Hi, our customers who cast small aluminium parts are tired of buying a casting machine here, a robot there and a trim press somewhere else. I'd like you to design one automatic die casting cell, with six-axis robot arms built in. It should hold the melt, cast, take the casting out, spray the die, trim, and deliver castings that a gloved hand can pick up. Plan on 40 cells a year. We can sell at about €450,000, so parts and labour should stay under €300,000.

It has to clamp with 4,000 kN and run 3 kg shots at 60 an hour. An arm must carry 20 kg at its flange, tool included, and the flange must be ISO 9409-1-50-4-M6 because customers bring their own tools. They keep their dies too: up to 600 mm square, 350 to 650 mm thick when shut, held by M20 screws in 22 mm T-slots. The metal comes in 185 mm below the die's centre, through a 130 mm sleeve hole.

The usual bay is 9.5 by 6.5 m, cabinets included. A crane runs at 5.5 m, and nothing may ever reach that high. The slab takes 25 t. There is 400 V three-phase with 50 kW for us, plus shop air at 0.6 MPa and cooling water. People must be kept away from the die, the press and the arms while it runs. How you split the work inside the cell, what you make and what you buy is up to you.

**Design reasoning**

**What the brief sets**

Three things set the sizes: 4,000 kN on the die, one shot a minute, and 20 kg on an outstretched arm. At 40 cells a year, €300,000 rules out permanent metal moulds and any drive of our own. Most large parts are sand cast or welded from plate and tube. Motors, reducers, cylinders and valves are bought.

**Holding 4,000 kN**

A C-frame would leave the die open on one side. With 0.71 m from the die's centre to the middle of its section it takes 2.8 MNm, which with the direct pull gives 100 MPa in a solid section of about 300 x 820 mm: 5.8 t over 3 m. Four 130 mm tie bars of 42CrMo4 weigh 1.3 t and carry 1,000 kN each, about 85 MPa at the thread root. They leave 698 mm clear for the 600 mm dies.

A direct cylinder at 14 MPa would need a 600 mm bore and 143 l of oil for 500 mm of travel, over a minute of pump flow. A double toggle needs far less; this one has a 130 mm cylinder and takes 6.6 l. The crosshead moves 500 mm and the platen 556 mm. At lock the gain is 27, so 186 kN becomes about 5,000 kN before friction.

The platens are cast steel, because feet, and on two of them the toggle's ears, are welded to them. Sand casting asks for 1.5° of draft, and 5 mm of stock on their faces. Links are 50 mm S355 plate, cut and bored. One hydraulic motor turns a ring gear and four nuts, which move the tail platen for dies from 300 to 750 mm.

**Metal in**

A third arm could ladle, but a linkage with two gearmotors does this one fixed path and serves the price. The shot cylinder sits on a one-piece cast frame screwed to the fixed platen. Its 440 kN puts about 78 kN on each of the lower M20 screws, against a proof load near 238 kN.

On the 70 mm plunger, 440 kN gives 114 MPa in the metal. At that pressure 4,000 kN holds only 350 cm² of projected area; larger castings need less intensification.

**Two stations, one arm design**

One arm could extract, serve the press and spray, but it would change tools every shot while the die waits. Two arms work in parallel. Gripper and a 3 kg shot come to under 9 kg, so the extractor needs no larger arm than the sprayer. Both share one design; only the turret and elbow housing have left and right versions.

The sprayer stands on a platform behind the fixed platen, above the shot frame, which leaves both doors free. The extractor stands behind the machine on a pedestal that puts its shoulder 85 mm below the shot axis, so it reaches in almost level. From its waist to the machine's centre is 2,045 mm. Less 100 mm of shoulder offset and 328 mm of hand and gripper, 1,617 mm remains, or about 1,625 mm with the biscuit's offsets sideways and in height; the links give 790 + 848 = 1,638 mm. That is tight, and a thicker cover half moves the biscuit farther from the arm, so the pedestal's place must be worked out anew together with the shot end.

The fingers open to 80 mm and close on the 70 mm biscuit with vees, after about 20 of their 25 mm stroke.

**The six axes at full stretch**

- Axis 1 carries no weight in torque. Its 8 Nm motor and 122.5:1 give 980 Nm before losses; the axis is rated at 780 Nm.
- Axis 2 is the hard one. The load asks 20 x 9.81 x 1.74 = 341 Nm. The links, estimated at 90 kg with their centre 0.7 m out, add about 620 Nm. The reducer is rated at 1,000 Nm, with 2,500 Nm at peak.
- Axis 3 needs 186 Nm for the load and about 110 Nm for the links, by estimate, of 412 Nm.
- Axis 4 is rated at 66 Nm and axis 5 at 61 Nm. With 20 kg, axis 5 alone would allow 61 / 196 = 0.31 m from its axis, or 0.21 m beyond the flange, less a little for the wrist's own weight.
- Axis 6 needs 18 Nm to hold the empty spray lance level, of 24 Nm. Filled with 2.4 l of release agent the lance needs about 29 Nm, so it should then hang down and not be held level.

Axes 1 to 4 use cycloidal reducers, whose angular-contact bearings also carry the links. Axes 5 and 6 use strain-wave units with crossed-roller bearings, which fit an 88 mm diameter. The axis 5 motor sits 235 mm behind the wrist and drives by belt, so the wrist stays slim. Every motor has a brake and an absolute encoder.

**Castings and cables in the arm**

A kilogram at the wrist costs axis 2 about 16 Nm, so elbow, forearm and wrist are A356. Base, turret and lower arm are ductile iron. All are sand cast: 80 arms a year pay for patterns. They have 1.5° of draft and at least 3 mm on machined faces. The lower arm is a hollow section with 9 mm walls. Treated as a rectangular tube, it sees some 22 MPa at the shoulder's peak torque.

Power and encoder cables climb through the hollow waist reducer, and the wrist's cables pass through the hollow axis 4. From the elbow on, the tool's hose runs outside. A box at each base holds the plugs and the encoders' backup cell, reached by removing its lid.

**Trimming, cooling and keeping people out**

The press is three 50 mm plates on four columns. Its 160 mm cylinder gives 280 kN at 14 MPa. A roller table falls 40 mm toward a slat conveyor, so castings need no drive there. The conveyor passes under three fans. Indexed 400 mm per shot, it keeps a casting there for nearly four minutes.

Frames are sawn tube, welded. Panels are laser-cut and folded sheet, and the outer edges of guard panels and of cabinet sides and doors are broken 0.4 mm. A mesh fence stands round the extractor and the press. The sliding doors' switches, a light curtain and the stop buttons act through one safety controller.

**Order of assembly**

The welded base comes first, then the fixed platen and the clamp unit, then the tie bars from the shot end. Shot end, guards and arms follow. In the arms, each motor's gear or pulley slides onto its key on the bench, held by a set screw or a screw in the shaft's end, so no pressing force goes through the motor's bearings.

**Check against the brief**

- Clamping force, 4,000 kN: likely missed. Friction in the 80 mm pins uses up the margin at a coefficient of about 0.05. Oiled bronze this slow and heavily loaded usually has nearer 0.1, which would leave only about 3,200 kN. The clamp cylinder needs a 160 mm bore, which gives 281 kN and would leave 3,200 x 281 / 186 = 4,800 kN, but takes 10 l of oil. The friction itself must be measured. The bronze bushes see 500 kN / (50 x 80 mm) = 125 MPa, so their wear needs a test too.
- Shots of 3 kg: missed. The cup holds 0.95 l below its spout, about 2.3 kg, and a deeper one is needed. It also reaches only about the top 50 mm of the melt, so the furnace needs frequent topping up. Those 50 mm hold about 19 kg, or six shots, and each filling would bring someone with molten metal beside the moving ladler. Its links must be worked out anew so that the cup follows the melt down, while the tilt chain and the cup's bearing, now about level with its rim, stay out of the metal. The ladler must stand still, switched off, while anyone fills the furnace.
- 60 shots an hour: to be tested. A cycle uses about 53 l of oil, 25 s at 125 l/min, before the clamp cylinder grows, but 22 kW gives full flow only up to about 10 MPa. The shot cylinder's rated 9 m/s would drive oil at 81 m/s through its 50 mm ways; expect less. Neither the plunger tip nor the die has a water line yet, and this pace will need both. It also uses 180 kg of metal an hour, and casting stops for each filling, so the shots between must come faster than one a minute.
- 20 kg on the arm: to be tested. Holding it at full stretch takes about 960 Nm by estimate, against 1,000 Nm, which leaves little for a load whose centre lies beyond the flange. The extractor takes the casting out at nearly full stretch, at about 780 Nm.
- Tool flange: met in its sizes, 63 mm across with a 31.5 mm bore, and four M6 threads and a 6 mm pin on a 50 mm circle. Its locating pin stands out 6 mm, so it must be pulled for a tool that lacks the matching hole or brings its own pin.
- Dies: met by the platens, with 698 mm clear and 300 to 750 mm of thickness, but missed by the shot end. The sleeve stands 75 mm out of the fixed platen, and the plunger's 560 mm of stroke end there too. A die with a thicker cover half needs a longer sleeve and as much more stroke, so the shot cylinder and its frame must be worked out anew for the thickest cover half that customers have. The sleeve's 170 mm collar needs a recess 20 mm deep in the die's back, which customers' dies may lack; it must move into the fixed platen, with a shorter bush behind it. The four knockout rods reach 610 mm past the moving platen, too far for dies of this range. They must be cut to 255 mm, so that they end 5 mm inside its face and come 115 mm out.
- Floor: met by everything that stands on it, 8.3 x 5.7 m of the bay's 9.5 x 6.5 m. The sprayer can swing past the operator's side until it has the hard stops named below.
- Crane: met. Straight up with its lance, the sprayer stays below 4.8 m, and the crane runs at 5.5 m.
- Slab: met by estimate, 19 t with the die, and still under 22 t with melt and a full oil tank, of the 25 t allowed.
- Supply: to be tested. Pump 22, heaters 12.5, arms 10, ladler 1.7, conveyor and fans 0.9 and controls 1 make 48 kW, before the release-agent mixer and the motors' losses. With these the sum can pass 50 kW, so the heaters need an interlock that holds them off at the pump's peaks. Air at 0.6 MPa suits the gripper's and doors' ratings, but the flow that they and the spray take must be worked out.
- Keeping people out: missed. The fence leaves an opening about 0.8 m wide between the far door and the shot end, through which a person can walk to the extractor. A person can also duck in beside the roller table, under a panel 1.55 m up, and at the scrap cart, under one 1.1 m up, or crawl in on either side of the machine, under the guards and doors, whose lower edges lie 615 mm up, or under the sheets between doors and fixed platen, which end 900 mm up. Nor does any fence separate the sprayer from the console. All these places must be closed with mesh, with a safety-switched gate at the cart and a tunnel over the rollers too long to reach through. The fence's own openings, about 95 mm wide, let an arm through to the press, whose slide runs some 80 mm behind them. ISO 13857 asks for 850 mm, so sheet or much finer mesh must stand there. The door on the operator's side now opens at every shot, and must stay shut while the cell runs. Hard stops on axes 1 to 3 must keep both arms behind the mesh: the extractor reaches about 2 m and stands 1.1 m from it. The model below has none of the changes that this list still asks for, and can't be released without them.
- Castings cool enough to handle: to be tested. They also drop about 320 mm from table to belt, which may mark them; a chute must ease the fall. Their delivery is missed: the model's cycle leaves the trimmed casting in the press, without the biscuit that the vees hold. How the arm grips it and takes it to the rollers, and the scrap to the cart, must be worked out.
- Cost: not costed. Parts and labour must be priced against the €300,000 before release. The shared arm, sand castings, welded frames, linkage ladler and bought drives serve it.

design.py (build123d, millimetres) builds the pieces and their assembly, and ends with product, the parts list, where each made piece names the folder of its shop programs. Its other words: bodies: what moves as one, the first standing still; joins: how the copies of a body hold; joints: a tree, each at 0 in the pose drawn; stops: copies that meet at the end of a range; loops: pins that close a linkage; couples: gears, screws, belts and cables; cables: drawn only; order: each copy with the way it comes from, and how far; show: about six seconds of the product at work; stands: false if it is held, hung or bolted down; mounted: what a wall, door or bench holds; yearly: how many are made in a year; spec: the ratings, loads, sizes and flows of such a product; drives: what moves each axis; tools: tool points with their payload. Part 1 of 6:

FILE: design.py
"""Automatic 400-tonne die casting cell: machine, ladler, furnace, two six-axis arms, trim press, conveyors and fence."""

import functools
import math
from bisect import bisect
from collections import defaultdict, namedtuple
from contextlib import contextmanager
from itertools import accumulate

from build123d import *


X, Y, Z, O = Vector(1, 0, 0), Vector(0, 1, 0), Vector(0, 0, 1), Vector(0, 0, 0)
V, CUT, KEEP = Vector, Mode.SUBTRACT, Mode.INTERSECT

# Materials and finishes
STEEL, STRONG_STEEL, SHEET, C45, CRMO, CASE_STEEL = "mild steel S235", "structural steel S355", "steel DC01", "steel C45", "alloy steel 42CrMo4", "case-hardening steel 16MnCr5"
IRON, CAST_STEEL, CAST_ALU, ALU, BRONZE, SHAFTING = "ductile iron", "cast steel", "aluminium A356", "aluminium 6061-T6", "phosphor bronze", "hardened shaft steel"
WHITE, GREY, DARK, BLACK, SLATE = "#ececea paint", "#b9b9b6 paint", "#4a4a4c paint", "#1c1c1e paint", "#4f566a paint"
ARM_YELLOW, YELLOW, AMBER, ORANGE, RED, BLUE = "#d8cc16 paint", "#ecc428 paint", "#e0a018 paint", "#d9531e paint", "#c8201a plastic", "#24388c paint"

# Screws, all of class 12.9 and set with thread locker: pitch, clearance hole, and head and key of ISO 4762
PITCH = {3: 0.5, 4: 0.7, 5: 0.8, 6: 1, 8: 1.25, 10: 1.5, 12: 1.75, 16: 2, 20: 2.5, 24: 3}
CLEAR = {3: 3.4, 4: 4.5, 5: 5.5, 6: 6.6, 8: 9, 10: 11, 12: 13.5, 16: 17.5, 20: 22, 24: 25}
HEAD = {3: 5.5, 4: 7, 5: 8.5, 6: 10, 8: 13, 10: 16, 12: 18, 16: 24, 20: 30}
KEY = {3: 2.5, 4: 3, 5: 4, 6: 5, 8: 6, 10: 8, 12: 10, 16: 14, 20: 17}
RIVET_NUT = {5: (7, 9), 6: (9, 11), 8: (11, 13), 10: (13, 15), 12: (16, 18)}  # hole, and length when set
KEYS = {8: (2, 0.8), 14: (5, 2), 19: (6, 2.5), 24: (8, 3), 40: (12, 3), 70: (20, 4.5)}  # DIN 6885: width, and height over the shaft
SET_SCREWS = {14: (4, 6), 20: (4, 6), 24: (6, 8)}  # ISO 4026 on the key or flat of a shaft: size and length
CENTRE_THREADS, DRAW_SCREWS = {8: 3, 14: 5, 19: 6, 24: 8}, {3: 14, 6: 30, 8: 35}  # DIN 332-D in a shaft's end, and the length of the screw in it
EDGE_BREAK = 0.4  # of plates whose cut edges lie open to the hand
DRAFT, STOCK = 1.5, 3  # of castings: degrees, and metal left on a face that is machined
PRESS, SLIP, RUN = 0.03, 0.04, 0.1  # on the diameter: interference, a pilot's play, a bush's play
SLOPE = math.tan(math.radians(DRAFT))
Device = namedtuple("Device", "w h deep screw")  # a bought unit with two ears


def facing(at, way=Z, x=None):
    """The plane at a point that looks along way."""
    return Plane(V(at), x_dir=x if x is not None else Y if abs(way.X) > 0.9 else X - way * way.X, z_dir=way)


def ring(centre, way, pcd, count, start=0):
    plane = facing(centre, way)
    return [plane.from_local_coords(polar(pcd / 2, start + 360 * k / count)) for k in range(count)]


def grid(centre, way, du, dv=0):
    """Two points du apart, or four at the corners of du by dv."""
    plane = facing(centre, way)
    return [plane.from_local_coords((u, v)) for v in sorted({-dv / 2, dv / 2}) for u in sorted({-du / 2, du / 2})]


def polar(r, angle):
    return V(r * math.cos(math.radians(angle)), r * math.sin(math.radians(angle)))


def moved(points, by):
    return [V(p) + by for p in points]


# ---------------------------------------------------------------- sizes

# The arms, in their own frame: x forward, z up from the base's foot, the lower arm on -y
EXTRACTOR_AT, SPRAYER_AT = V(3640, 3190, 590), V(4635, 1245, 1950)
SHOULDER, LOWER_ARM, ELBOW_OFFSET, FOREARM, HAND = V(100, 0, 525), 790, 150, 835, 100
ELBOW = SHOULDER + Z * LOWER_ARM
ROLL = ELBOW + Z * ELBOW_OFFSET
WRIST = ROLL + X * FOREARM
# Each axis has the bare arm's range; in the cell, the controller's zones keep arm and tool off the platen, the fence and each other.
ARM_RANGES = {1: (-170, 170), 2: (-112, 148), 3: (-160, 78), 4: (-200, 200), 5: (-140, 140), 6: (-450, 450)}
Motor = namedtuple("Motor", "frame corners flange stator brake encoder pilot shaft stub pcd screw")
BIG_MOTOR = Motor(130, 165, 12, 130, 40, 35, 110, 24, 50, 145, 8)
ELBOW_MOTOR = Motor(80, 104, 8, 88, 30, 22, 70, 19, 35, 90, 6)
WRIST_MOTOR = Motor(60, 80, 7, 66, 26, 20, 50, 14, 30, 70, 5)
HAND_MOTOR = Motor(50, 66, 6, 56, 22, 18, 36, 8, 20, 56, 4)
SHAFT_STEP, SHAFT_SHOULDER = 4, 4  # a motor's shaft is so much thicker, up to so far in front of its flange
Reducer = namedtuple("Reducer", "d pilot deep flange pcd screws screw out high out_pcd out_screws out_screw bore")
WAIST_GEAR = Reducer(250, 199, 30, 22, 228, 8, 10, 176, 43, 140, 6, 10, 70)  # hollow cycloidal, size 100C
SHOULDER_GEAR = Reducer(189, 156, 24, 22, 174, 8, 8, 150, 50, 112, 6, 10, 40)  # cycloidal, size 100N
ELBOW_GEAR = Reducer(159, 130, 20, 20, 145, 8, 6, 122, 45, 86, 6, 8, 32)  # cycloidal, size 42N
ROLL_GEAR = Reducer(147, 122, 20, 18, 135, 6, 6, 112, 32, 101, 6, 5, 40)  # hollow cycloidal, size 10C
BEND_GEAR = Reducer(88, 68, 13, 10, 79, 6, 4, 58, 15, 30, 6, 5, 14)  # strain wave, size 20
HAND_GEAR = Reducer(88, 68, 4, 10, 79, 4, 4, 62, 30, 50, 4, 4, 24)  # strain wave, size 20
WAIST_TEETH, ROLL_TEETH = (2, 27, 90), (1.5, 30, 72)  # module, pinion, wheel
Pinion = namedtuple("Pinion", "wide hub hub_long")
WAIST_PINION, ROLL_PINION = Pinion(22, 46, 20), Pinion(18, 30, 8)
ARM_FOOT, ARM_FOOT_T, ARM_FOOT_HOLES, BELL, BELL_TOP, BELL_ROOF = 360, 25, 290, 290, 240, 180
TURRET_FLOOR, DECK = 245, 322
WAIST_FACE = TURRET_FLOOR - WAIST_GEAR.high
WAIST_MOTOR_ANGLE = 135
WAIST_MOTOR_AT = polar(WAIST_TEETH[0] * sum(WAIST_TEETH[1:]) / 2, WAIST_MOTOR_ANGLE) + Z * DECK
SHOULDER_SEAT, SHOULDER_MOTOR_SEAT, SHOULDER_BARREL = -35, 12, 200
HOOD_X, HOOD_Y, HOOD_HIGH = (-162, 180), (102, 238), 296
HOOD_SCREWS = [V(x, y, DECK) for x in (HOOD_X[0] + 12, HOOD_X[1] - 12) for y in (HOOD_Y[0] + 62, HOOD_Y[1] - 14)]
TABLE_TOOLING, CHEEK_TOOLING = [polar(74, a) + Z * 312 for a in range(190, 311, 24)], grid((95, 20, 388), Y, 64, 20)
PLUG_PAD = Plane((-160, 0, 180), x_dir=Z + X * SLOPE, z_dir=Z * SLOPE - X)  # the connector box's seat leans with the draft
PLUG_BOX, PLUG_SCREWS, LID_SCREWS = (100, 180, 4, 230), (60, 128), (76, 156)
ARM_SIDE, ARM_THICK, ARM_PARTING = -70, 105, 50
LOWER_ARM_ROWS = [(20, 92, 4, 100, 4), (120, 80, 4, 100, 4), (260, 68, 6, 98, 4), (520, 62, 8, 96, 4), (700, 60, 8, 94, 4), (780, 64, 6, 96, 4)]
ARM_ENDS = ((0, 204, 140, 15, SHOULDER_GEAR), (LOWER_ARM, 150, 104, 17, ELBOW_GEAR))  # place, barrel, pocket, depth of the pilot
ARM_FLOOR, DUCT_X, DUCT_SCREWS = 36, (125, 600), [V(x, y, ARM_THICK) for x in (150, 575) for y in (-29, 29)]
LOWER_ARM_TOOLING = [V(x, 0, ARM_THICK) for x in (190, 320, 450, 560)]
ELBOW_SEAT, ELBOW_MOTOR_SEAT, ELBOW_RIM, ELBOW_BOX = -42, -5, 140, (-135, 95, -88, 80)
ELBOW_SCREWS = [V(-117, ELBOW_RIM, -70), V(-118, ELBOW_RIM, 63), V(78, ELBOW_RIM, 63), V(62, ELBOW_RIM, -55)]
ELBOW_TOOLING = [polar(ELBOW_GEAR.pcd / 2, a).rotate(Axis.X, 90) + Y * ELBOW_SEAT for a in (0, 45, 135, 180, 225)]
ELBOW_VENTS = [V(0, y, z) for y in (25, 120) for z in (-8, 28)]
ROLL_BACK, ROLL_SEAT, ROLL_FRONT, ROLL_BARREL = 45, 98, 128, 176
ROLL_MOTOR_AT = V(ROLL_BACK, ROLL_TEETH[0] * sum(ROLL_TEETH[1:]) / 2, ELBOW_OFFSET)
ROLL_HOOD_LONG, ROLL_HOOD_SCREWS = 178, [ROLL_MOTOR_AT + V(0, 8, z) for z in (-41, 41)]
FOREARM_ROOT = ROLL_SEAT + ROLL_GEAR.high
NECK_ROWS = [(136, 45, -45, 45, 2), (220, 44, -44, 44, 2), (350, 43, -43, 43, 2), (420, 45, -48, 50, 2.6), (480, 48, -56, 60, 4), (515, 48, -56, 60, 4.5)]
FORK_START, FORK_HIGH, FORK_NEAR, FORK_FAR, FORK_GAP = 500, 104, 62, -60, (712, -46, 49)
BEND_MOTOR_X, BELT_Z, BELT_WIDE, PULLEY = 600, 75, 15, 38.2
PULLEY_WIDE = BELT_WIDE + 1
FORK_TOOLING = [V(BEND_MOTOR_X + x, y, FORK_FAR) for x in (-27, 0, 27) for y in (-21, 21)]
MOTOR_PLATE_SCREWS = grid((BEND_MOTOR_X, 0, FORK_NEAR), Z, 100, 36)
BELT_COVER_SCREWS, CHEEK_COVER_SCREWS = grid((675, 0, FORK_NEAR), Z, 190, 78), grid((730, 0, FORK_FAR), Z, 100, 70)
WRIST_FRONT, WRIST_NEAR, WRIST_FAR, WRIST_BORE, ADAPTOR_T = 48, FORK_NEAR - BEND_GEAR.high, -44, 68, 10
FLANGE_PCD, FLANGE_T, FLANGE_PIN, FLANGE_TURN = 50, 12, 6, 22.5  # ISO 9409-1-50-4-M6
UNION_AT, UNION_D = V(30, -55), 12
BOARD, BOARD_HOLES, BOARD_PLUGS = (70, 90), (58, 78), (V(-16, 30), V(12, 30), V(16, -32))
JAW_STROKE, JAW_AT, GRIPPER_HIGH, FINGER_SCREWS = 25, 42, 110, (18, 42)
HUB_AT, LANCE, SPRAY_BAR = 125, 400, (100, 260)
PEDESTAL = (480, 20, 300)

# The casting machine, in its own frame: x toward the shot end, y from its middle plane
MACHINE_Y, AXIS_Z, SHOT_DROP = 1145, 1385, 185
AXIS, SHOT = Z * AXIS_Z, Z * (AXIS_Z - SHOT_DROP)
BASE_X, SILL, RAIL, RAIL_Y, RAIL_TOP, BASE_WALL = (1400, 4700), (200, 90, 8), (300, 200, 16), 340, 780, 12
BASE_LONG, BASE_HALF, BASE_HIGH, BULKHEADS = BASE_X[1] - BASE_X[0], RAIL_Y + RAIL[0] / 2, RAIL_TOP - RAIL[1] - SILL[1], (1420, 2500, 3600, 4660)
WAY, WAY_Y, WAY_SCREWS, WAY_SCREW_Y = (2400, 160, 30), 270, range(1800, 3800, 460), 320
PLATEN, PLATEN_PLATE, PLATEN_STOCK, PLATEN_CORE, POCKET, LOBE = 1050, 110, 5, 144, (390, 245), 300
TAIL_X, MOVING_X, FIXED_X, PARTING_X = (1460, 1740), (2990, 3300), (4015, 4315), 3940
BAR_AT, BAR_D, BAR_X, BAR_PITCH, BAR_BUSH = 414, 130, (1240, 4450), 6, (150, 100)
BARS = grid(O, Z, 2 * BAR_AT, 2 * BAR_AT)
PLATEN_TOOLING = [V(x, y) for x in (-330, 330) for y in (-170, -90, 90, 170)] + grid(O, Z, 90, 660)
T_SLOTS, DIE, DIE_SCREWS, DIE_FLANGE = (-240, -120, 120, 240), (400, 600), (480, 400), 35
FOOT_U, FOOT_Y, FOOT_Z, PAD_SCREWS = (10, 270), 230, 820, 160
SOLE, SOLE_SCREWS = (470, 300, 40), (400, 180)
REAR_PIN, FRONT_PIN_Z, CROSS_PIN_Z = V(1960, 455), 420, 160  # the toggle's upper half, in x and z from the axis
REAR_LINK, LONG_LINK, DRIVE_ARM, DRIVE_ANGLE, SHORT_LINK, LOCKED = 380, 560, 270, 20, 190, 5
KNEE, DRIVE_PIN = REAR_PIN + polar(REAR_LINK, -LOCKED), REAR_PIN + polar(DRIVE_ARM, -LOCKED - DRIVE_ANGLE)
FRONT_PIN = V(KNEE.X + math.sqrt(LONG_LINK ** 2 - (KNEE.Y - FRONT_PIN_Z) ** 2), FRONT_PIN_Z)
CROSS_PIN = V(DRIVE_PIN.X - math.sqrt(SHORT_LINK ** 2 - (DRIVE_PIN.Y - CROSS_PIN_Z) ** 2), CROSS_PIN_Z)
LEAF, LEAF_PITCH, EYE, PIN, PIN_BUSH = 50, 51, 65, 80, 90
PIN_SEAT, LINK_TOOLING = PIN - 2 * PRESS, [V(120, 0), V(170, -20), V(200, 30), V(290, 20)]
GUIDE_Y, GUIDE_D, GUIDE_BUSH, GUIDE_END = 320, 50, 66, 2220
DIE_HEIGHT, NUT_TEETH, RING_TEETH, PINION_TEETH, NUT_MODULE, NUT_LONG = (-35, 415), 38, 196, 24, 5, 130
NUT_PLAY = 1  # end play of a gear nut under its retainer
COVER_LONG = NUT_LONG + NUT_PLAY
PINION_AT, RING_PCD = V(0, NUT_MODULE * (RING_TEETH + PINION_TEETH) / 2), 840
PINION_SCREWS, COVER_D, COVER_PLATE = grid((0, 580), Z, 190, 90), 290, 30
COVER_SCREWS, BAR_NUT, BAR_NUT_PCD = [polar(118, a) for a in range(80, 281, 50)], (210, 130), 176
BAR_LOCK = BAR_NUT[1] - 25  # a set screw keeps each bar from turning with its gear nut
Ram = namedtuple("Ram", "barrel bore rod stroke out stick flange thick pcd end end_pcd end_screw piston")
CLAMP_RAM = Ram(170, 130, 80, 500, 500, CROSS_PIN.X - LEAF / 2 - TAIL_X[0], 300, 45, 250, 128, 100, 12, 78)
EJECTOR_RAM = Ram(180, 145, 70, 120, 0, 100, 290, 40, 240, 110, 80, 12, 87)
BRIDGE, BRIDGE_SCREWS, KNOCKOUTS = (980, 380, 80), (900, 200), 160
BRIDGE_TOOLING = grid((0, BRIDGE[2] / 2, BRIDGE[0] / 2), Y, 320, 600)
KNOCKOUT_X = MOVING_X[0] - BRIDGE[2] + EJECTOR_RAM.stick + 30
HOOD_TOP, HOOD_HALF, HOOD_SKIRT, REAR_HOOD_X, FRONT_HOOD_X, HOOD_STEP, SADDLE_U = 2035, 455, (100, 85), (1565, 2470), (2400, 3235), 10, (125, 265)
SADDLE_SCREWS = (80, 400)

# The shot end and the sprayer's platform, in the machine's frame
SLEEVE_END, SLEEVE_BORE, SLEEVE_COLLAR, POUR_X, TIP_X, TIP_LONG = 4570, 70, (170, 20), 4470, 4500, 90
FRAME_END, FRAME_HALF, FRAME_Z, FRAME_EAR, WINDOW, FRAME_SEAT = 5250, 130, (865, 1760), 1890, (4385, 5150, 1040, 1560), 4380
FRAME_SCREWS, FRAME_POCKETS = [V(y, z) for z in (-462, -418, 440) for y in (-95, 95)], ((905, 995), (1605, 1715))
FRAME_TOOLING = [V(x, 0, sum(z) / 2) for x in (4560, 4760, 4960) for z in FRAME_POCKETS]
SHOT_RAM = Ram(250, 150, 90, 560, 0, 80, 360, 40, 290, 110, 84, 10, 40)  # its last 50 push the biscuit out as the die opens
BLOCK_X, BLOCK, BLOCK_Z, BLOCK_PCD, BLOCK_SCREWS = (5960, 6340), (460, 620), 1280, 380, 20
OIL_WAY, FEED_RISE, GAS_WAY, GAS_RISE, GAS_BAR_SCREWS = 50, 100, 26, 10, 110
STAND_SCREWS, INTENSIFIER_LONG, INTENSIFIER_PCD = (280, 120), 610, 360
ACCUMULATOR_AT, ACCUMULATOR_HIGH, BOOSTER_AT, BOOSTER_HIGH, BOTTLE_Y, VESSEL_SCREWS = V(6110, 0, 1590), 1175, V(6640, 0, 1420), 640, 270, 210
SHOT_VALVE, SHOT_VALVES = Device(110, 130, 230, 10), [V(x, -345, 1290) for x in (6440, 6620)]
PLATFORM_T, STRIP, STRIP_Z, STRIP_SCREW_Y, STRIP_SCREW_Z, GUSSET_Y = 30, (140, 280, 30), 1640, (185, 275), 460, 230
PLATFORM = [(4160, -95, 10), (4330, -95, 20), (4330, -255, 10), (4860, -255, 20), (4860, 420, 40), (4700, 580, 40), (4700, 720, 20), (4480, 720, 20), (4480, 830, 20), (4250, 830, 20), (4250, 560, 10), (4395, 560, 20), (4395, 310, 20), (4160, 310, 10)]
AIR_UNIT, AIR_UNIT_AT, SPRAY_VALVES, SPRAY_VALVES_AT = Device(110, 110, 520, 10), V(4380, 750), Device(150, 170, 420, 8), V(4575, 610)

# Tank and cabinets, in the cell's frame
PLINTH, DECK_Z, DECK_T, DECK_X, DECK_Y, DECK_STEP = (100, 84, 4), 90, 6, (-20, 1400), (-20, 2096), (850, 655)
TANK_Y, TANK_TOP, TANK_WALL, NICHE, TANK_PORT = (500, 1000, 2076), 780, 6, (480, 557, 948, 153, 687), V(0, 1793, 470)
Case = namedtuple("Case", "w d h")
CABINET, CONSOLE, CASE_T, CASE_LIP = Case(820, 490, 1950), Case(380, 190, 910), 2.5, 40
CABINET_VENTS, CABINET_SCREWS, CONSOLE_AT, CONSOLE_SCREWS = (153, 1827), (640, 300), V(4190, 140, 920), (300, 130)
CABLE_WAY, NICHE_WAY = V(660, 490, 240), V(600, 300)
WAY_BORES, CONSOLE_WAY, EARTH_AT, DECK_EARTH = (110, 46), 50, V(700, 720), V(560, 580)
SUCTION_AT, RETURN_AT, OIL_COOLER, OIL_COOLER_AT, BREATHER_AT = V(1200, 250), V(MACHINE_Y, 330), Device(260, 120, 110, 6), V(1000, 1960, TANK_TOP), V(1290, 1980, TANK_TOP)
CABINET_KEYS = {"stop": [V(292, 1130)], "green": [V(383, 1130)], "red": [V(455, 1130)], "black": [V(520, 1130)]}
CONSOLE_GRID = [V(55 + 45 * i, 175 + 58 * k) for k in range(8) for i in range(7)]
CONSOLE_KEYS = {"stop": [V(307, 70)], "red": [V(130, 110)], "green": [V(55, 55), V(55, 115), *(CONSOLE_GRID[k] for k in (14, 22, 18, 20))], "black": [q for k, q in enumerate(CONSOLE_GRID) if k not in (14, 22, 18, 20) and k % 2 == 0]}
SCREEN, SCREEN_AT, METER, METERS_AT, ISOLATOR, ISOLATOR_AT, SELECTOR_AT, VENT = (310, 200), V(190, 760), (68, 68), (V(334, 1325), V(480, 1325)), (72, 72), V(177, 933), V(253, 1325), (150, 150)
DRIVE_BOX, LUBRICATOR, PUMP, MANIFOLD, JUNCTION_BOX = Device(440, 700, 780, 8), Device(180, 300, 330, 6), Device(700, 260, 340, 12), Device(200, 200, 300, 10), Device(220, 260, 120, 6)
DRIVE_BOX_AT, LUBRICATOR_AT, PUMP_AT, MANIFOLD_AT, VALVE_POST = V(250, 750, TANK_TOP), V(140, 750, DECK_Z), V(895, 830, DECK_Z), V(520, 1850, TANK_TOP), (670, 1720, 1980, 1740)
CONTROLS = [(Device(200, 420, 260, 6), V(220, 420)), (Device(180, 160, 140, 5), V(600, 420)), (Device(420, 130, 130, 5), V(410, 1650)), (Device(110, 120, 115, 5), V(220, 1400)),
            (Device(120, 125, 130, 5), V(600, 1400)), (Device(420, 110, 90, 5), V(410, 900))]
# Guards, in the machine's frame; y is counted outward on either side
GUARD_Y, GUARD_DEEP, GUARD_Z, GUARD_HEAD, GUARD_T, PANEL_SEAM = 1155, 195, (615, 2090), 300, 2.5, 6
NEAR_GUARD, FAR_GUARD, END_PANEL, GUARD_POSTS, OUTRIGGERS, OUTRIGGER = (865, 2870), (570, 2690), 565, (1500, 2560), (1500, 2560, 4140), 80
DOOR_Y, DOOR_Z, DOOR_BAR, DOOR_END, DOOR_LEAVES, DOOR_STROKE, DOOR_RAIL = 1035, (760, 2050), 25, 4100, (575, 725), 1100, (1460, 4180)
CARRIAGE_X, DOOR_WINDOW, DOOR_HANDLE, DOOR_POST_X, SHIELD_AT, SHIELD = 3450, V(3612, 1527), V(4040, 1420), 4140, V(4640, -790), (390, 815, 1811, -77)
DOOR_CYLINDER_X = (CARRIAGE_X - DOOR_STROKE - 160, CARRIAGE_X + 160)
DOOR_CYLINDER_SCREWS = (DOOR_CYLINDER_X[0] + 15, DOOR_CYLINDER_X[1] - 15)

# The furnace, about its own axis
FURNACE_AT, FURNACE_D, FURNACE_TOP, FURNACE_PLATE, MOUTH, MELT_AT, MELT_Z = V(5490, 412), 900, 850, 20, 430, V(5511, 418), 800
LINING_TOP = FURNACE_TOP - FURNACE_PLATE - 5  # lining and crucible have room to grow under the top plate
LID_POST, LID_CENTRE, LID_D, LID_SWING, LID_POST_HIGH, LID_TAIL = V(200, -310), V(480, -30), 440, 74, 1540, 50
HEATER_BOX, HEATER_AT = Device(200, 190, 60, 5), V(0, -FURNACE_D / 2, 130)
# The ladler, in its own frame: x from the pour hole toward the melt, which is x = 0; the links lie on -y
LADLER_TURN, LADLER_SWING, LADLE_TILT = -35, (-50.5, 16), (-45, 135)
MAIN_PIVOT, MAIN_END, LINK_END, LADLE_PIVOT = V(-400, 2310), V(-460, 1720), V(130, 1880), V(-235, 1190)
ROCKER_PIVOT, ROCKER_END, STAY_PIVOT, STAY_END = V(-230, 2680), V(-408, 1680), V(-527, 1821), V(168, 2017)
TILT_AT = LADLE_PIVOT + (LINK_END - LADLE_PIVOT).normalized() * 600
CARRIER_Y, MAIN_Y, LINK_Y, ROCKER_Y, LADLER_T, HEAD_Y = -90, -135, -165, -195, 25, 80
LADLER_COLUMN, COLUMN_TOP, LADLER_GEAR_SCREWS, SPROCKET = V(-566, 160), 2440, (160, 220), 60
SPROCKET_BORE, SPROCKET_HUB, SHAFT_FLAT = 20, 6, 8  # the flat is counted from the axis, on both sprockets' shafts
LADLE, LADLE_AT, LINK_BUSH = (150, 110), V(55, -20), 25

# The trim press, about its own axis
PRESS_AT, PRESS_PLATE, PRESS_T, COLUMNS, COLUMN_D, BED_Z, SLIDE_Z, CROWN_Z, BED_FRONT = V(3570, 4850), (860, 1140), 50, (610, 880), 80, 950, 1780, 1990, -830
PRESS_LEGS, PRESS_LEG, COLUMN_CAP, SLIDE_BUSH_SCREWS = [V(x, y) for x in (-370, 370) for y in (-640, 290)], 120, (130, 110), 140
TRIM_RAM = Ram(180, 160, 80, 635, 0, CROWN_Z - SLIDE_Z, 300, 40, 250, 150, 115, 16, 96)
TRIM_DIE, TRIM_SCREWS = (420, 100, 50), 360
TRIM_CUT, CATCHER_ROD, CURTAIN_SPAN = (260, 230, 20), (25, 970), 700
PRESS_VALVE, PRESS_VALVE_AT, CATCHER, CATCHER_AT, PRESS_BOX_AT, CURTAIN_AT = Device(200, 170, 190, 8), V(40, -380), Device(90, 90, 110, 8), V(330, -300), V(270, 110), V(690, -400)
CART_AT, CART, CART_Z, CASTOR_SCREWS = V(4700, 4950), (800, 690, 400), 160, 70
# Roller table and cooling conveyor; y is counted from their middle plane
LINE_Y, TABLE_X, TABLE_HALF, TABLE_Z, ROLLER_D, ROLLERS, TABLE_LEGS, TABLE_FRAME_Z = 4925, (1380, 2940), 270, 1110, 38, range(1410, 2940, 60), (1960, 2900), 880
BELT_X, BELT_HALF, BELT_SIDE, BELT_LEGS, DRUMS, DRUM_D, DRUM_Z, BELT_W = (-1345, 1790), 365, (590, 815), (-1320, -870, 170, 1305, 1765), (-1220, 1420), 160, 702, 600
COOLER_X, COOLER_TOP, COOLER_SKIRT, FAN_Z, FAN_TILT, FAN_PLATE, FAN_D, FAN_SCREWS = (-656, 839), 1400, 260, 1280, 20, 470, 400, 430
ROLLER_FALL, DRUM_SCREWS, TAKE_UP = 40, 40, 10
BAY = (COOLER_X[1] - COOLER_X[0]) / 3
BELT_BOX, BELT_BOX_AT = Device(380, 215, 110, 6), V(-1090, -BELT_HALF, DRUM_Z)
# The fence: its corner, and each run's direction and bays (width, lower edge)
FENCE_CORNER, FENCE_POST, FENCE_HIGH, MESH_TOP, FENCE_SCREW_Z = V(6185, 5490), 60, 2030, 2000, {130: 400, 1100: 1200, 1550: 1620}
FENCE_RUNS = [[(-X, 865, 130), (-X, 1020, 1100), (-X, 865, 130), (-X, 865, 130), (-Y, 1440, 1550), (-Y, 865, 130), (-Y, 735, 130)],
              [(-Y, 735, 130)] * 3 + [(-Y, 1185, 130), (-X, 1185, 130)]]
ARM_CONTROLLERS, MIXER_AT, BIN_AT, BIN = (V(6620, 4690), V(6620, 4030)), V(6620, 2945), V(5090, 3280), (500, 900)


# ---------------------------------------------------------------- features
# Each piece keeps a list of its machined features, from which its programs are written.

Feature = namedtuple("Feature", "kind at way d depth more", defaults=(None,) * 5)
PIECES, building = {}, []


def piece(name, entry):
    """Registers a make function. make.features() lists what is machined; make.blank() is the piece before that."""
    def define(build):
        @functools.cache
        def run(machined):
            building.append(([], machined))
            shape = build()
            return shape, building.pop()[0]

        make = functools.wraps(build)(lambda: run(True)[0])
        make.blank, make.features, make.name, make.entry = lambda: run(False)[0], lambda: run(True)[1], name, entry
        PIECES[name] = make
        return make
    return define


def made(name, material, finish=None, **more):
    return piece(name, {"folder": name.lower().replace(" ", "_").replace("-", "_"), "material": material, **({"finish": finish} if finish else {}), **more})


def bought(name, what, finish, grams=None, material="steel C45", **more):
    """Without grams, it is solid steel and weighs what its shape does."""
    return piece(name, {"bought": what, "finish": finish, "material": material, "grams": grams, **more})


def note(*feature, **more):
    building[-1][0].append(Feature(*feature, **more))


def machine(tools):
    if building[-1][1]:
        add(tools, mode=CUT)


def outline(*corners):
    """A face through corners (u, v), or (u, v, radius) where it is rounded."""
    if sum(a[0] * b[1] - a[1] * b[0] for a, b in zip(corners, corners[1:] + corners[:1])) < 0:
        corners = corners[::-1]
    points, edges, ends = [V(c[0], c[1]) for c in corners], [], []
    for k, (c, p) in enumerate(zip(corners, points)):
        back, on = (points[k - 1] - p).normalized(), (points[(k + 1) % len(points)] - p).normalized()
        r, half = c[2] if len(c) > 2 else 0, math.radians(back.get_angle(on)) / 2
        ends.append((p + back * (r / math.tan(half)), p + (back + on).normalized() * (r / math.sin(half) - r) if r else None, p + on * (r / math.tan(half))))
    for (a, mid, b), after in zip(ends, ends[1:] + ends[:1]):
        edges += [Edge.make_three_point_arc(a, mid, b)] if mid is not None else []
        edges += [Edge.make_line(b, after[0])] if (after[0] - b).length > 1e-6 else []
    return Face(Wire(edges))


def rect(u0, u1, v0, v1, r=0):
    return outline((u0, v0, r), (u1, v0, r), (u1, v1, r), (u0, v1, r))


def oblong(w, h, r=0):
    return rect(-w / 2, w / 2, -h / 2, h / 2, r)


def hull(*circles):
    """The face that a band encloses round circles (u, v, r), listed anticlockwise."""
    sides = []
    for a, b in zip(circles, circles[1:] + circles[:1]):
        du, dv = b[0] - a[0], b[1] - a[1]
        sides.append(math.degrees(math.atan2(dv, du) - math.acos((a[2] - b[2]) / math.hypot(du, dv))))
    edges = []
    for k, (a, b) in enumerate(zip(circles, circles[1:] + circles[:1])):
        arc = [V(a[0], a[1]) + polar(a[2], sides[k - 1] + (sides[k] - sides[k - 1]) % 360 * f) for f in (0, 0.5, 1)]
        edges += [Edge.make_three_point_arc(*arc), Edge.make_line(arc[2], V(b[0], b[1]) + polar(b[2], sides[k]))]
    return Face(Wire(edges))


def slab(face, length, plane=Plane.XY, mode=Mode.ADD, draft=0):
    """Extrudes a face from a plane; a negative length goes behind it. With draft it narrows as it goes."""
    face = plane * face
    way = plane.z_dir * math.copysign(1, length)
    extrude(face if face.normal_at().dot(way) > 0 else -face, abs(length), taper=draft, mode=mode)


def pocket(face, depth, plane, r, draft=2):
    """A cast pocket that goes depth from a plane, with its floor's edges rounded."""
    with BuildPart(mode=Mode.PRIVATE) as tool:
        slab(face, depth, plane, draft=draft)
        fillet(tool.faces().sort_by(Axis(plane.origin, plane.z_dir * depth))[-1].edges(), r)
    add(tool.part, mode=CUT)


def drafted(face, up, down, plane=Plane.XY):
    """A casting's body, which narrows both ways from its parting."""
    with BuildPart() as p:
        slab(face, up, plane, draft=DRAFT)
        slab(face, -down, plane, draft=DRAFT)
    return p.part


def block(x0, x1, y0, y1, z0, z1, mode=Mode.ADD):
    with Locations((x0, y0, z0)):
        Box(x1 - x0, y1 - y0, z1 - z0, align=Align.MIN, mode=mode)


def boss(d, at, way, length, mode=Mode.ADD, draft=0):
    """A round from each of the points at, along way; with draft it narrows as it goes."""
    with Locations(*[facing(p, way) for p in (at if isinstance(at, list) else [at])]):
        if draft:
            Cone(d / 2, d / 2 - length * math.tan(math.radians(draft)), length, align=(Align.CENTER, Align.CENTER, Align.MIN), mode=mode)
        else:
            Cylinder(d / 2, length, align=(Align.CENTER, Align.CENTER, Align.MIN), mode=mode)


def spun(*profile, plane=Plane.XY, mode=Mode.ADD):
    """Revolves a profile of (radius, height) about the plane's normal."""
    revolve(plane * (Plane.XZ * outline(*profile)), Axis(plane.origin, plane.z_dir), mode=mode)


def turned(*profile):
    """A lathe piece along Z. A corner (radius, z, c) is chamfered by c."""
    points = []
    for k, c in enumerate(profile):
        here, others = V(c[0], c[1]), (profile[k - 1], profile[(k + 1) % len(profile)])
        points += [tuple(here + (V(o[0], o[1]) - here).normalized() * c[2])[:2] for o in others] if len(c) > 2 else [c]
    note("turned", more=points)
    spun(*points)


def sleeve(d, bore, z0, z1, c=0.5):
    """A plain turned ring or disc with broken edges."""
    inner = [(bore / 2, z1, c), (bore / 2, z0, c)] if bore else [(0, z1), (0, z0)]
    turned((d / 2, z0, c), (d / 2, z1, c), *inner)


def sawn(length, **section):
    """A length of stock section along Z from 0."""
    note("sawn", depth=length, more=section)
    kind, w, h, wall = section["type"], section.get("w"), section.get("h"), section.get("wall")
    if kind in ("round", "tube"):
        boss(section["d"], O, Z, length)
    elif kind == "angle":
        slab(outline((0, 0), (w, 0), (w, wall), (wall, wall), (wall, h), (0, h)), length)
    elif kind == "channel":
        slab(outline((0, -h / 2), (w, -h / 2), (w, wall - h / 2), (wall, wall - h / 2), (wall, h / 2 - wall), (w, h / 2 - wall), (w, h / 2), (0, h / 2)), length)
    else:
        slab(oblong(w, h, section.get("r", 0)), length)
    if kind == "tube":
        boss(section["d"] - 2 * wall, O, Z, length, CUT)
    if kind == "box":
        slab(oblong(w - 2 * wall, h - 2 * wall, max(section.get("r", 0) - wall, 0)), length, mode=CUT)


def plate(face, thickness):
    """A flat blank, cut from sheet or plate, lying on XY."""
    note("plate", d=thickness)
    slab(face, thickness)


def break_edges(part, openings=False):
    """Chamfers a flat blank on both faces: round its outline, and round the openings that it has so far if a hand meets these too."""
    faces = part.faces().filter_by(Plane.XY).sort_by(Axis.Z)
    wires = [[face.outer_wire(), *(face.inner_wires() if openings else ())] for face in faces]
    note("break", d=EDGE_BREAK, depth=faces[-1].center().Z, more=wires[0])
    if building[-1][1]:
        chamfer([edge for side in wires for wire in side for edge in wire.edges()], EDGE_BREAK)


def folded(path, thickness, length, radius=None):
    """Sheet folded along a path of (x, y), or (x, y, inner radius), with the metal on its left; it runs along Z from 0."""
    points, near, far = [V(p[0], p[1]) for p in path], [], []
    lefts = [Z.cross((b - a).normalized()) for a, b in zip(points, points[1:])]
    radii = [p[2] if len(p) > 2 else radius or thickness for p in path]
    for k, p in enumerate(points):
        a, b = lefts[max(k - 1, 0)], lefts[min(k, len(lefts) - 1)]
        q, turn = p + (a + b) * (thickness / (1 + a.dot(b))), a.cross(b).Z
        near.append((p.X, p.Y, radii[k] + thickness * (turn > 0) if turn else 0))
        far.append((q.X, q.Y, radii[k] + thickness * (turn < 0) if turn else 0))
    note("folded", d=thickness, depth=length, more=(points, radii))
    slab(outline(*near, *far[::-1]), length)


def rolled(d, thickness, length, angle=360):
    """Sheet rolled to an outside diameter about Z, symmetric about -X."""
    note("rolled", d=thickness, depth=length, more=(d, angle))
    revolve(facing(O, Z, polar(1, 180 - angle / 2)) * (Plane.XZ * rect(d / 2 - thickness, d / 2, 0, length)), Axis.Z, angle)


def pierced(points, way, d, depth):
    """Holes that come with the blank: cut by the laser, or there in a bought piece."""
    boss(d, moved(points, way), -way, depth + 1.01, CUT)


def drilled(points, way, d, depth, end="through"):
    """Holes from a face that looks along way: through a wall of that depth, or blind with a "flat" end or the drill's "point"."""
    tip = {"through": 0.01, "flat": 0, "point": 0.3 * d}[end]
    tool = Solid.revolve(Plane.XZ * outline((0, STOCK), (d / 2, STOCK), (d / 2, -depth - tip * (end == "through")), (0, -depth - tip)), 360, Axis.Z)
    for p in points:
        note("flat" if end == "flat" else "drill", V(p), way, d, depth, end == "through")
    machine([facing(p, way) * tool for p in points])


def reamed(points, way, d, depth):
    """Through holes for a fit."""
    for p in points:
        note("ream", V(p), way, d, depth, True)
    machine([Solid.make_cylinder(d / 2, depth, facing(p, -way)) for p in points])


def tapped(points, way, size, depth, through=False):
    """Threads of that depth; a blind one is drilled three pitches further and ends in the drill's point."""
    r, core, end = size / 2, (size - PITCH[size]) / 2, depth + 3 * PITCH[size]
    profile = [(0, 0), (r, 0), (r, -depth)] + ([(0, -depth)] if through else [(core, -depth), (core, -end), (0, -end - 0.6 * core)])
    tool = Solid.revolve(Plane.XZ * outline(*profile), 360, Axis.Z)
    for p in points:
        note("tap", V(p), way, size, depth, through)
    machine([facing(p, way) * tool for p in points])


def nut_holes(points, way, size, wall):
    """Holes for rivet nuts, in a wall too thin for a thread."""
    drilled(points, way, RIVET_NUT[size][0], wall)


def fitted_key(shaft, z0, z1):
    """The key that comes in a bought shaft, toward +x."""
    wide, high = KEYS[shaft]
    block(shaft / 2 - 2, shaft / 2 + high, -wide / 2, wide / 2, z0, z1)


def keyway(shaft, z0, z1):
    wide, to = KEYS[shaft][0] + 0.1, shaft / 2 + KEYS[shaft][1] + 0.3
    note("keyway", Z * z0, Z, wide, z1 - z0, to)
    machine(Solid.make_box(to, wide, z1 - z0, Plane((0, -wide / 2, z0))))


def over_key(shaft, hub, z):
    """The thread for a set screw, through a hub of that diameter into its keyway."""
    tapped([V(hub / 2, 0, z)], X, SET_SCREWS[shaft][0], (hub - shaft) / 2 - KEYS[shaft][1], through=True)


def counterbored(points, way, size, grip, sink):
    """Seats for cap screws: the head lies sink under the face and clamps grip of metal."""
    drilled(points, way, HEAD[size] + 1.5, sink, "flat")
    drilled(moved(points, -way * sink), way, CLEAR[size], grip)


def bored(at, way, d, depth, lead=0.5):
    """A milled bore with a lead-in."""
    profile = [(0, STOCK), (d / 2 + lead, STOCK), (d / 2 + lead, 0), (d / 2, -lead)] if lead else [(0, STOCK), (d / 2, STOCK)]
    note("bore", V(at), way, d, depth, lead)
    machine(facing(at, way) * Solid.revolve(Plane.XZ * outline(*profile, (d / 2, -depth), (0, -depth)), 360, Axis.Z))


def faced(at, way, w, h, stock=STOCK, cutter=80):
    """A milled face, w by h about at, with the cutter's radius in its corners."""
    note("face", V(at), way, cutter, stock, (w, h))
    machine(Solid.extrude(facing(at, way) * oblong(w, h, cutter / 2), way * (stock + 1)))


def faced_ring(at, way, d, stock=STOCK):
    """A ring as wide as the 80 mm face mill, whose middle runs on the diameter d."""
    note("ring", V(at), way, d, stock)
    machine(facing(at, way) * Solid.revolve(Plane.XZ * rect(d / 2 - 40, d / 2 + 40, 0, stock + 1), 360, Axis.Z))


def undercut(at, way, d, width):
    """The back of a flange, milled flat from outside down to the diameter d."""
    note("undercut", V(at), way, d, width)
    machine(facing(at, way) * Solid.revolve(Plane.XZ * rect(d / 2, d / 2 + 50, -width, 0), 360, Axis.Z))


def t_slot(at, way, length):
    """DIN 650 size 22, along Y."""
    note("t-slot", V(at), way, 22, 38, (length, 38, 16))
    profile = outline((-11, 1), (-11, -22), (-19, -22), (-19, -38), (19, -38), (19, -22), (11, -22), (11, 1))
    machine(Solid.extrude(Plane(V(at) - Y * (length / 2), x_dir=X, z_dir=X.cross(way)) * profile, Y * length))


def threaded(size, pitch, z0, z1, male):
    note("thread", V(0, 0, z0), Z, size, z1 - z0, (pitch, male))


def gear_face(module, teeth, backlash):
    """Involute teeth of 20 degrees, one of them centred on +X, with the root that the hob's corner leaves."""
    pitch_r, deep, flank = module * teeth / 2, 1.25 * module, math.tan(math.radians(20))
    base, root, tip, thick = pitch_r * math.cos(math.radians(20)), pitch_r - deep, pitch_r + module, math.pi * module / 2 - backlash
    involute = lambda r: math.tan(a := math.acos(base / r)) - a
    working = lambda r: (r, thick / 2 / pitch_r + involute(pitch_r) - involute(r))
    corner = lambda t: (math.hypot(root, t), (thick / 2 + deep * flank + 0.05 * module + t) / pitch_r - math.atan(t / root))
    form = math.hypot(root, deep / flank)
    side, edges = [corner(0), corner(0.5 * deep / flank), working(form), working((form + tip) / 2), working(tip)], []
    for k in range(teeth):
        rise, fall, after = ([polar(r, 360 * (k + n) / teeth + way * math.degrees(a)) for r, a in side] for n, way in ((0, -1), (0, 1), (1, -1)))
        edges += [Edge.make_three_point_arc(*q) for q in (rise[:3], rise[2:], fall[2:], fall[:3])] + [Edge.make_line(rise[4], fall[4]), Edge.make_line(fall[0], after[0])]
    return Face(Wire(edges))


def hobbed(module, teeth, z0, z1):
    note("hob", V(0, 0, z0), Z, module, z1 - z0, (teeth, 0.08 * module))
    gaps = Face(Wire.make_circle(module * (teeth / 2 + 2)), [gear_face(module, teeth, 0.08 * module).outer_wire()])
    machine(Solid.extrude(Pos(0, 0, z0) * gaps, Z * (z1 - z0)))


def section(x, y0, y1, z0, z1, n, mid):
    """The outline across X at x: y0 to y1 wide at height mid, z0 to z1 high. n: 2 an ellipse, 6 nearly square. Both halves have draft."""
    y, half, edges = (y0 + y1) / 2, (y1 - y0) / 2, []
    for high in (z1 - mid, z0 - mid):
        lean = min(1.2 * SLOPE * abs(high), 0.6 * half)
        turns = [k * math.pi / 400 for k in range(401)]
        rise = [abs(math.sin(t)) ** (2 / n) if 0 < k < 400 else 0 for k, t in enumerate(turns)]
        fine = [V(x, y + (half - lean * r) * math.copysign(abs(math.cos(t)) ** (2 / n), math.cos(t)), mid + high * r) for t, r in zip(turns, rise)]
        run = [0, *accumulate((b - a).length for a, b in zip(fine, fine[1:]))]
        spots = [(bisect(run, s := run[-1] * k / 12) - 1, s) for k in range(1, 12)]
        points = [fine[0], *(fine[i] + (fine[i + 1] - fine[i]) * ((s - run[i]) / (run[i + 1] - run[i])) for i, s in spots), fine[-1]]
        ways = [V(0, -lean, way * high).normalized() * (run[-1] / 12) for way in (1, -1)]
        edges.append(Edge.make_spline(points, ways, parameters=list(range(13)), scale=False))
    return Wire(edges)


def flowing(rows, mid, wall=0):
    """A smooth body along X through rows (x, half width, z0, z1, fullness), parted at height mid; with wall, the room inside it."""
    steps = [b[0] - a[0] for a, b in zip(rows, rows[1:])]
    rates = [[(v - u) / h for u, v in zip(a, b)] for a, b, h in zip(rows, rows[1:], steps)]
    slopes = [rates[0], *([2 * p * q / (p + q) if p * q > 0 else 0 for p, q in zip(a, b)] for a, b in zip(rates, rates[1:])), rates[-1]]
    wires = []
    for i in range(16):
        x = rows[0][0] + sum(steps) * i / 15
        k = min(bisect([r[0] for r in rows], x) - 1, len(steps) - 1)
        t, h = (x - rows[k][0]) / steps[k], steps[k]
        _, half, z0, z1, n = [(1 + 2 * t) * (1 - t) ** 2 * a + t * (1 - t) ** 2 * h * p + t * t * (3 - 2 * t) * b + t * t * (t - 1) * h * q for a, b, p, q in zip(rows[k], rows[k + 1], slopes[k], slopes[k + 1])]
        wires.append(section(x, wall - half, half - wall, z0 + wall, z1 - wall, n, mid))
    return Solid.make_loft(wires)


def box_tube(w, h, wall, length):
    with BuildPart() as p:
        sawn(length, type="box", w=w, h=h, wall=wall, r=0)
    return p.part


def disc(d):
    return Face(Wire.make_circle(d / 2))


def pan(w, flange, thickness, length):
    """Sheet with both edges folded toward +y, its face on y = 0."""
    folded([(-w / 2, flange), (-w / 2, 0), (w / 2, 0), (w / 2, flange)], thickness, length)


def ears(d, at=O, way=Z):
    """Where the two screws of a bought device stand."""
    return grid(at, way, d.w + 2 * HEAD[d.screw])


def device(d, r=6, lid=0):
    """A bought device on z = 0, with two ears, and with a seam lid under its top."""
    with BuildPart() as p:
        slab(oblong(d.w, d.h, r), d.deep)
        slab(oblong(d.w + 4 * HEAD[d.screw], 2.5 * HEAD[d.screw], 4), 4)
        if lid:
            slab(Face(oblong(d.w + 2, d.h + 2).outer_wire(), [oblong(d.w - 6, d.h - 6).outer_wire()]), 3, facing(Z * (d.deep - lid)), CUT)
        pierced(ears(d, Z * 4), Z, CLEAR[d.screw], 4)
    return p.part


def flat(face, thickness, holes=(), d=0):
    with BuildPart() as p:
        plate(face, thickness)
        if holes:
            (pierced if d >= 1.2 * thickness else drilled)(moved(holes, Z * thickness), Z, d, thickness)
    return p.part


# ---------------------------------------------------------------- screws

@functools.cache
def cap_screw(size, length):
    def make_screw():
        with BuildPart() as p:
            spun((0, -length), (size / 2 - 0.5, -length), (size / 2, 0.5 - length), (size / 2, 0), (HEAD[size] / 2, 0), (HEAD[size] / 2, size), (0, size))
            slab(outline(*[tuple(polar(KEY[size] / math.sqrt(3), 60 * k))[:2] for k in range(6)]), -0.55 * size, facing(Z * size), CUT)
        return p.part
    return piece(f"Screw M{size}x{length}", {"bought": f"ISO4762 M{size}x{length}"})(make_screw)


@functools.cache
def set_screw(size, length):
    def make_set_screw():
        with BuildPart() as p:
            spun((0, -length), (size / 2 - 0.5, -length), (size / 2, 0.5 - length), (size / 2, 0), (0, 0))
            slab(outline(*[tuple(polar(size / 2 / math.sqrt(3), 60 * k))[:2] for k in range(6)]), -0.55 * size, mode=CUT)
        return p.part
    return piece(f"Set screw M{size}x{length}", {"bought": f"ISO4026 M{size}x{length}"})(make_set_screw)


@functools.cache
def rivet_nut(size):
    d, long = RIVET_NUT[size]

    def make_rivet_nut():
        with BuildPart() as p:
            boss(d, O, -Z, long)
            tapped([O], Z, size, long, through=True)
        return p.part
    return bought(f"Rivet nut M{size}", f"flush knurled rivet nut M{size}", "zinc steel", material=STEEL)(make_rivet_nut)


@bought("Earth stud", "weld-on earthing boss M6 with its nut and ring terminal", "zinc steel", material=STEEL)
def make_earth_stud():
    with BuildPart() as p:
        spun((0, 0), (6, 0), (6, 4), (5, 4), (5, 9), (3, 9), (3, 14), (0, 14))
    return p.part


# ---------------------------------------------------------------- arms: bought drives

def motor_case(m):
    with BuildPart() as p:
        slab(oblong(m.frame, m.frame), -m.flange)
        boss(m.corners, O, -Z, m.flange, KEEP)
        flat_at = m.pcd / 2 - HEAD[m.screw] / 2 - 1
        with BuildSketch():
            Rectangle(m.frame, m.frame)
            Rectangle(2 * flat_at, 2 * flat_at, rotation=45, mode=KEEP)
        extrude(amount=-m.stator)
        boss(m.pilot - SLIP, O, Z, 3)
        boss(m.shaft + RUN, Z * 3, -Z, m.stator + 3, CUT)
        boss(m.shaft + SHAFT_STEP + RUN, Z * 3, -Z, m.flange + 3, CUT)
        boss(0.55 * m.frame + 1, -Z * m.flange, -Z, m.stator - 2 * m.flange, CUT)
        pierced(ring(O, Z, m.pcd, 4, 45), Z, CLEAR[m.screw], m.flange)
    return p.part


def motor_rotor(m):
    with BuildPart() as p:
        boss(m.shaft, O, -Z, m.stator + m.brake)
        boss(m.shaft + SHAFT_STEP, Z * SHAFT_SHOULDER, -Z, SHAFT_SHOULDER + m.flange + 1)
        boss(m.shaft - SLIP, O, Z, m.stub)
        fitted_key(m.shaft, 6, m.stub - 2)
        tapped([Z * m.stub], Z, CENTRE_THREADS[m.shaft], 2 * CENTRE_THREADS[m.shaft] + 3)
        boss(0.55 * m.frame, -Z * (m.flange + 0.1), -Z, m.stator - 2 * m.flange - 0.2)
        boss(0.6 * m.frame, -Z * (m.stator + 6), -Z, 4)  # the brake's disc
    return p.part


def draw_grip(m):
    """The metal between a motor's shaft and the head of the screw in its end."""
    size = CENTRE_THREADS[m.shaft]
    return DRAW_SCREWS[size] - 2 * size


def motor_brake(m):
    with BuildPart() as p:
        boss(0.86 * m.frame, -Z * m.stator, -Z, m.brake)
        boss(m.shaft + 1, -Z * m.stator, -Z, m.brake, CUT)
        boss(0.6 * m.frame + 2, -Z * (m.stator + 5.7), -Z, 4.6, CUT)
    return p.part


def motor_encoder(m):
    with BuildPart() as p:
        back = -m.stator - m.brake
        spun((m.shaft / 2 + 1, back), (0.36 * m.frame, back), (0.34 * m.frame, back - m.encoder, 4), (0, back - m.encoder), (0, back - 3), (m.shaft / 2 + 1, back - 3))
    return p.part


def servo(title, what, m, grams):
    """Stator, rotor, brake and encoder of one bought motor."""
    what += ", 5000 rpm at most, with keyed shaft, 24 V spring brake and absolute encoder"
    parts = (("stator", motor_case, BLACK, 0.6), ("rotor", motor_rotor, "steel", 0.24), ("brake", motor_brake, BLACK, 0.13), ("encoder", motor_encoder, BLACK, 0.03))
    return [bought(f"{title} {word}", what, finish, round(grams * share))(functools.partial(build, m)) for word, build, finish, share in parts]


def reducer_case(r, back=False):
    """The flange's seat is z = 0 and the output points to +z; with back, the pilot lies on the output's side of the flange."""
    z0 = -r.flange if back else -r.deep
    with BuildPart() as p:
        boss(r.d, O, -Z if back else Z, r.flange)
        boss(r.pilot - SLIP, O, Z if back else -Z, r.deep)
        boss(r.out + RUN, Z * z0, Z, 200, CUT)
        boss(r.out + 5, Z * (z0 + 2.9), Z, 6.2, CUT)  # race of the output bearing
        pierced(ring(Z * (0 if back else r.flange), Z, r.pcd, r.screws, 180 / r.screws), Z, CLEAR[r.screw], r.flange)
    return p.part


def reducer_output(r, back=False, hollow=False):
    z0 = -r.flange if back else -r.deep
    with BuildPart() as p:
        boss(r.out, Z * z0, Z, r.high - z0)
        boss(r.out + 4.9, Z * (z0 + 3), Z, 6)
        boss(r.bore + RUN, Z * z0, Z, r.high - z0 - (0 if hollow else 4), CUT)
        if hollow or back:
            boss(r.bore + 6, Z * (z0 + 3.9), Z, 4.2, CUT)
        tapped(ring(Z * r.high, Z, r.out_pcd, r.out_screws, FLANGE_TURN * (r is HAND_GEAR)), Z, r.out_screw, 2 * r.out_screw + 2)
    return p.part


def reducer_input(r, motor=None, back=False, stub=0, behind=0):
    """An input gear that is drawn onto the shaft of a motor, whose flange lies behind the reducer's seat; or an input shaft that stands out by stub."""
    z0 = -r.flange if back else -r.deep
    with BuildPart() as p:
        boss(r.bore - SLIP * back, Z * (z0 - stub), Z, (r.high - 5 if motor or back else r.high - 1) - z0 + stub)
        if motor:
            floor, grip = motor.stub - behind, draw_grip(motor)
            boss(motor.shaft, Z * floor, -Z, motor.stub, CUT)
            keyway(motor.shaft, z0 - stub, floor)
            counterbored([Z * (r.high - 5)], Z, CENTRE_THREADS[motor.shaft], grip, r.high - 5 - floor - grip)
        else:
            fitted_key(r.bore, z0 - stub + 2, z0 - 4)
            boss(r.bore + 5.9, Z * (z0 + 4), Z, 4)
        if not motor and not back:
            boss(r.bore - 12, Z * (z0 - stub), Z, 200, CUT)
    return p.part


def reducer(title, what, r, finish, motor=None, back=False, stub=0, behind=0):
    """Case, output and input of one bought reducer, with its output bearing and seal."""
    return [bought(f"{title} case", what, finish)(lambda: reducer_case(r, back)),
            bought(f"{title} output", what, finish)(lambda: reducer_output(r, back, not motor and not back)),
            bought(f"{title} input", what, "steel")(lambda: reducer_input(r, motor, back, stub, behind))]


big_motor = servo("Main motor", "AC servo motor 2.5 kW 400 V, 8 Nm, 130 frame", BIG_MOTOR, 11500)
elbow_motor = servo("Elbow motor", "AC servo motor 1 kW 400 V, 3.2 Nm, 80 frame", ELBOW_MOTOR, 3900)
wrist_motor = servo("Wrist motor", "AC servo motor 400 W 400 V, 1.27 Nm, 60 frame", WRIST_MOTOR, 1600)
hand_motor = servo("Hand motor", "AC servo motor 200 W 400 V, 0.64 Nm, 50 frame", HAND_MOTOR, 850)
waist_reducer = reducer("Waist reducer", "hollow cycloidal reducer 100C, 36.75:1, 980 Nm, with angular-contact bearings and seal", WAIST_GEAR, "steel", stub=20)
shoulder_reducer = reducer("Shoulder reducer", "cycloidal reducer 100N, 161:1, 1000 Nm, with angular-contact bearings and seal", SHOULDER_GEAR, ARM_YELLOW, BIG_MOTOR, stub=12, behind=SHOULDER_MOTOR_SEAT - SHOULDER_SEAT)
elbow_reducer = reducer("Elbow reducer", "cycloidal reducer 42N, 164:1, 412 Nm, with angular-contact bearings and seal", ELBOW_GEAR, ARM_YELLOW, ELBOW_MOTOR, stub=12, behind=ELBOW_MOTOR_SEAT - ELBOW_SEAT)
roll_reducer = reducer("Roll reducer", "hollow cycloidal reducer 10C, 27:1, 98 Nm, with angular-contact bearings and seal", ROLL_GEAR, "steel", stub=20)
bend_reducer = reducer("Bend reducer", "strain wave reducer size 20, 80:1, 61 Nm, with crossed-roller bearing and input shaft", BEND_GEAR, "steel", back=True, stub=20)
hand_reducer = reducer("Hand reducer", "strain wave reducer size 20, 50:1, 33 Nm, with crossed-roller bearing and seal", HAND_GEAR, "blackened steel", HAND_MOTOR, stub=1, behind=ADAPTOR_T)


def spur_gear(module, teeth, shaft, width, tight=PRESS):
    with BuildPart() as p:
        sleeve(module * (teeth + 2), shaft - tight, 0, width)
        keyway(shaft, 0, width)
        hobbed(module, teeth, 0, width)
    return p.part


def motor_pinion(module, teeth, shaft, g):
    """It slides onto a motor's key until its hub, at z = 0, meets the shaft's shoulder; a set screw keeps it there."""
    with BuildPart() as p:
        tip, long = module * (teeth + 2) / 2, g.hub_long + g.wide
        turned((g.hub / 2, 0, 0.5), (g.hub / 2, g.hub_long), (tip, g.hub_long, 0.5), (tip, long, 0.5), (shaft / 2, long, 0.5), (shaft / 2, 0, 0.5))
        keyway(shaft, 0, long)
        over_key(shaft, g.hub, g.hub_long / 2)
        hobbed(module, teeth, g.hub_long, long)
    return p.part


@made("Waist pinion", CASE_STEEL, "steel")
def make_waist_pinion():
    return motor_pinion(*WAIST_TEETH[:2], BIG_MOTOR.shaft, WAIST_PINION)

@made("Waist wheel", CASE_STEEL, "steel")
def make_waist_wheel():
    return spur_gear(*WAIST_TEETH[::2], WAIST_GEAR.bore, 18, 2 * PRESS)


@made("Roll pinion", CASE_STEEL, "steel")
def make_roll_pinion():
    return motor_pinion(*ROLL_TEETH[:2], WRIST_MOTOR.shaft, ROLL_PINION)


@made("Roll wheel", CASE_STEEL, "steel")
def make_roll_wheel():
    return spur_gear(*ROLL_TEETH[::2], ROLL_GEAR.bore, 16)


@bought("Wrist pulley", "timing pulley HTD 5M, 24 teeth, bore 14 with keyway and set screw thread", "aluminium", 50, ALU)
def make_wrist_pulley():
    with BuildPart() as p:
        boss(PULLEY, O, Z, PULLEY_WIDE)
        boss(PULLEY + 6, -Z, Z, 1)
        boss(WRIST_MOTOR.shaft, -Z, Z, 20, CUT)
        keyway(WRIST_MOTOR.shaft, -1, PULLEY_WIDE)
        over_key(WRIST_MOTOR.shaft, PULLEY, PULLEY_WIDE / 2)
    return p.part


@bought("Wrist belt", "timing belt HTD 590-5M-15", "black rubber", 35, "rubber")
def make_wrist_belt():
    with BuildPart() as p:
        for r, mode in ((PULLEY / 2 + 2, Mode.ADD), (PULLEY / 2, CUT)):
            slab(hull((BEND_MOTOR_X, 0, r), (FOREARM, 0, r)), BELT_WIDE, mode=mode)
    return p.part


@bought("Wrist bearing outer", "ball bearing 6808-2RS, 40 x 52 x 7", "steel", 20)
def make_wrist_bearing_outer():
    with BuildPart() as p:
        spun((23.05, 0), (26, 0), (26, 7), (23.05, 7), (23.05, 5.05), (24.05, 5.05), (24.05, 1.95), (23.05, 1.95))
    return p.part


@bought("Wrist bearing inner", "ball bearing 6808-2RS, 40 x 52 x 7", "steel", 13)
def make_wrist_bearing_inner():
    with BuildPart() as p:
        spun((20, 0), (23, 0), (23, 2), (24, 2), (24, 5), (23, 5), (23, 7), (20, 7))
    return p.part


# ---------------------------------------------------------------- arms: links

def arm_base_core():
    with BuildPart() as p:
        r, bore, top = BELL / 2 - 9, WAIST_GEAR.bore / 2 + 3, WAIST_FACE + STOCK
        spun((0, -50), (r - 4, -50), (r, -STOCK), (r - 5, BELL_ROOF, 8), (bore, BELL_ROOF), (bore, top), (bore - 3, top + 30), (0, top + 30))
    return p.part


def arm_base_form():
    with BuildPart() as p:
        parting = facing(-Z * STOCK)
        slab(oblong(ARM_FOOT, ARM_FOOT, 45), ARM_FOOT_T + STOCK, parting, draft=DRAFT)
        boss(BELL + 14, parting.origin, Z, BELL_TOP + 2 * STOCK, draft=DRAFT)
        pad = PLUG_PAD.origin.X - SLOPE * (PLUG_PAD.origin.Z + STOCK)
        slab(rect(pad, -40, -102, 102, 12), BELL_TOP + 2 * STOCK, parting, draft=DRAFT)
        fillet(p.faces().filter_by(Plane.XY).sort_by(Axis.Z)[1].inner_wires()[0].edges(), 6)
        boss(WAIST_GEAR.d + 10, Z * (BELL_TOP + STOCK), -Z, BELL_TOP - WAIST_FACE, CUT, 2)
    return p.part


@made("Arm base", IRON, DARK)
def make_arm_base():
    with BuildPart() as p:
        add(arm_base_form())
        add(arm_base_core(), mode=CUT)
        faced(Z * BELL_TOP, Z, 400, 380)
        faced(O, -Z, ARM_FOOT + 60, ARM_FOOT + 60)
        bored(Z * (WAIST_FACE + STOCK), Z, WAIST_GEAR.out + SLIP, STOCK, lead=0.3)
        drilled(ring(Z * WAIST_FACE, Z, WAIST_GEAR.out_pcd, WAIST_GEAR.out_screws), Z, CLEAR[10], WAIST_FACE - BELL_ROOF)
        drilled(grid(Z * ARM_FOOT_T, Z, ARM_FOOT_HOLES, ARM_FOOT_HOLES), Z, CLEAR[16], ARM_FOOT_T)
        drilled(grid(O, -Z, 220, 320), -Z, 18, 7, "point")  # tooling holes
        drilled(grid(O, -Z, 220, 320), -Z, CLEAR[6], ARM_FOOT_T)
        tapped([PLUG_PAD.from_local_coords(q) for q in grid(O, Z, *PLUG_SCREWS)], PLUG_PAD.z_dir, 6, 12)
        drilled([PLUG_PAD.from_local_coords((-22, 0))], PLUG_PAD.z_dir, 40, 32)  # cable way
    return p.part


def turret_core():
    with BuildPart() as p:
        spun((0, 195), (96, 195), (96, TURRET_FLOOR + 53), (30, TURRET_FLOOR + 53), (30, DECK + 40), (0, DECK + 40))
        boss(56, WAIST_MOTOR_AT + Z * 40, -Z, BIG_MOTOR.stub + 39)
    return p.part
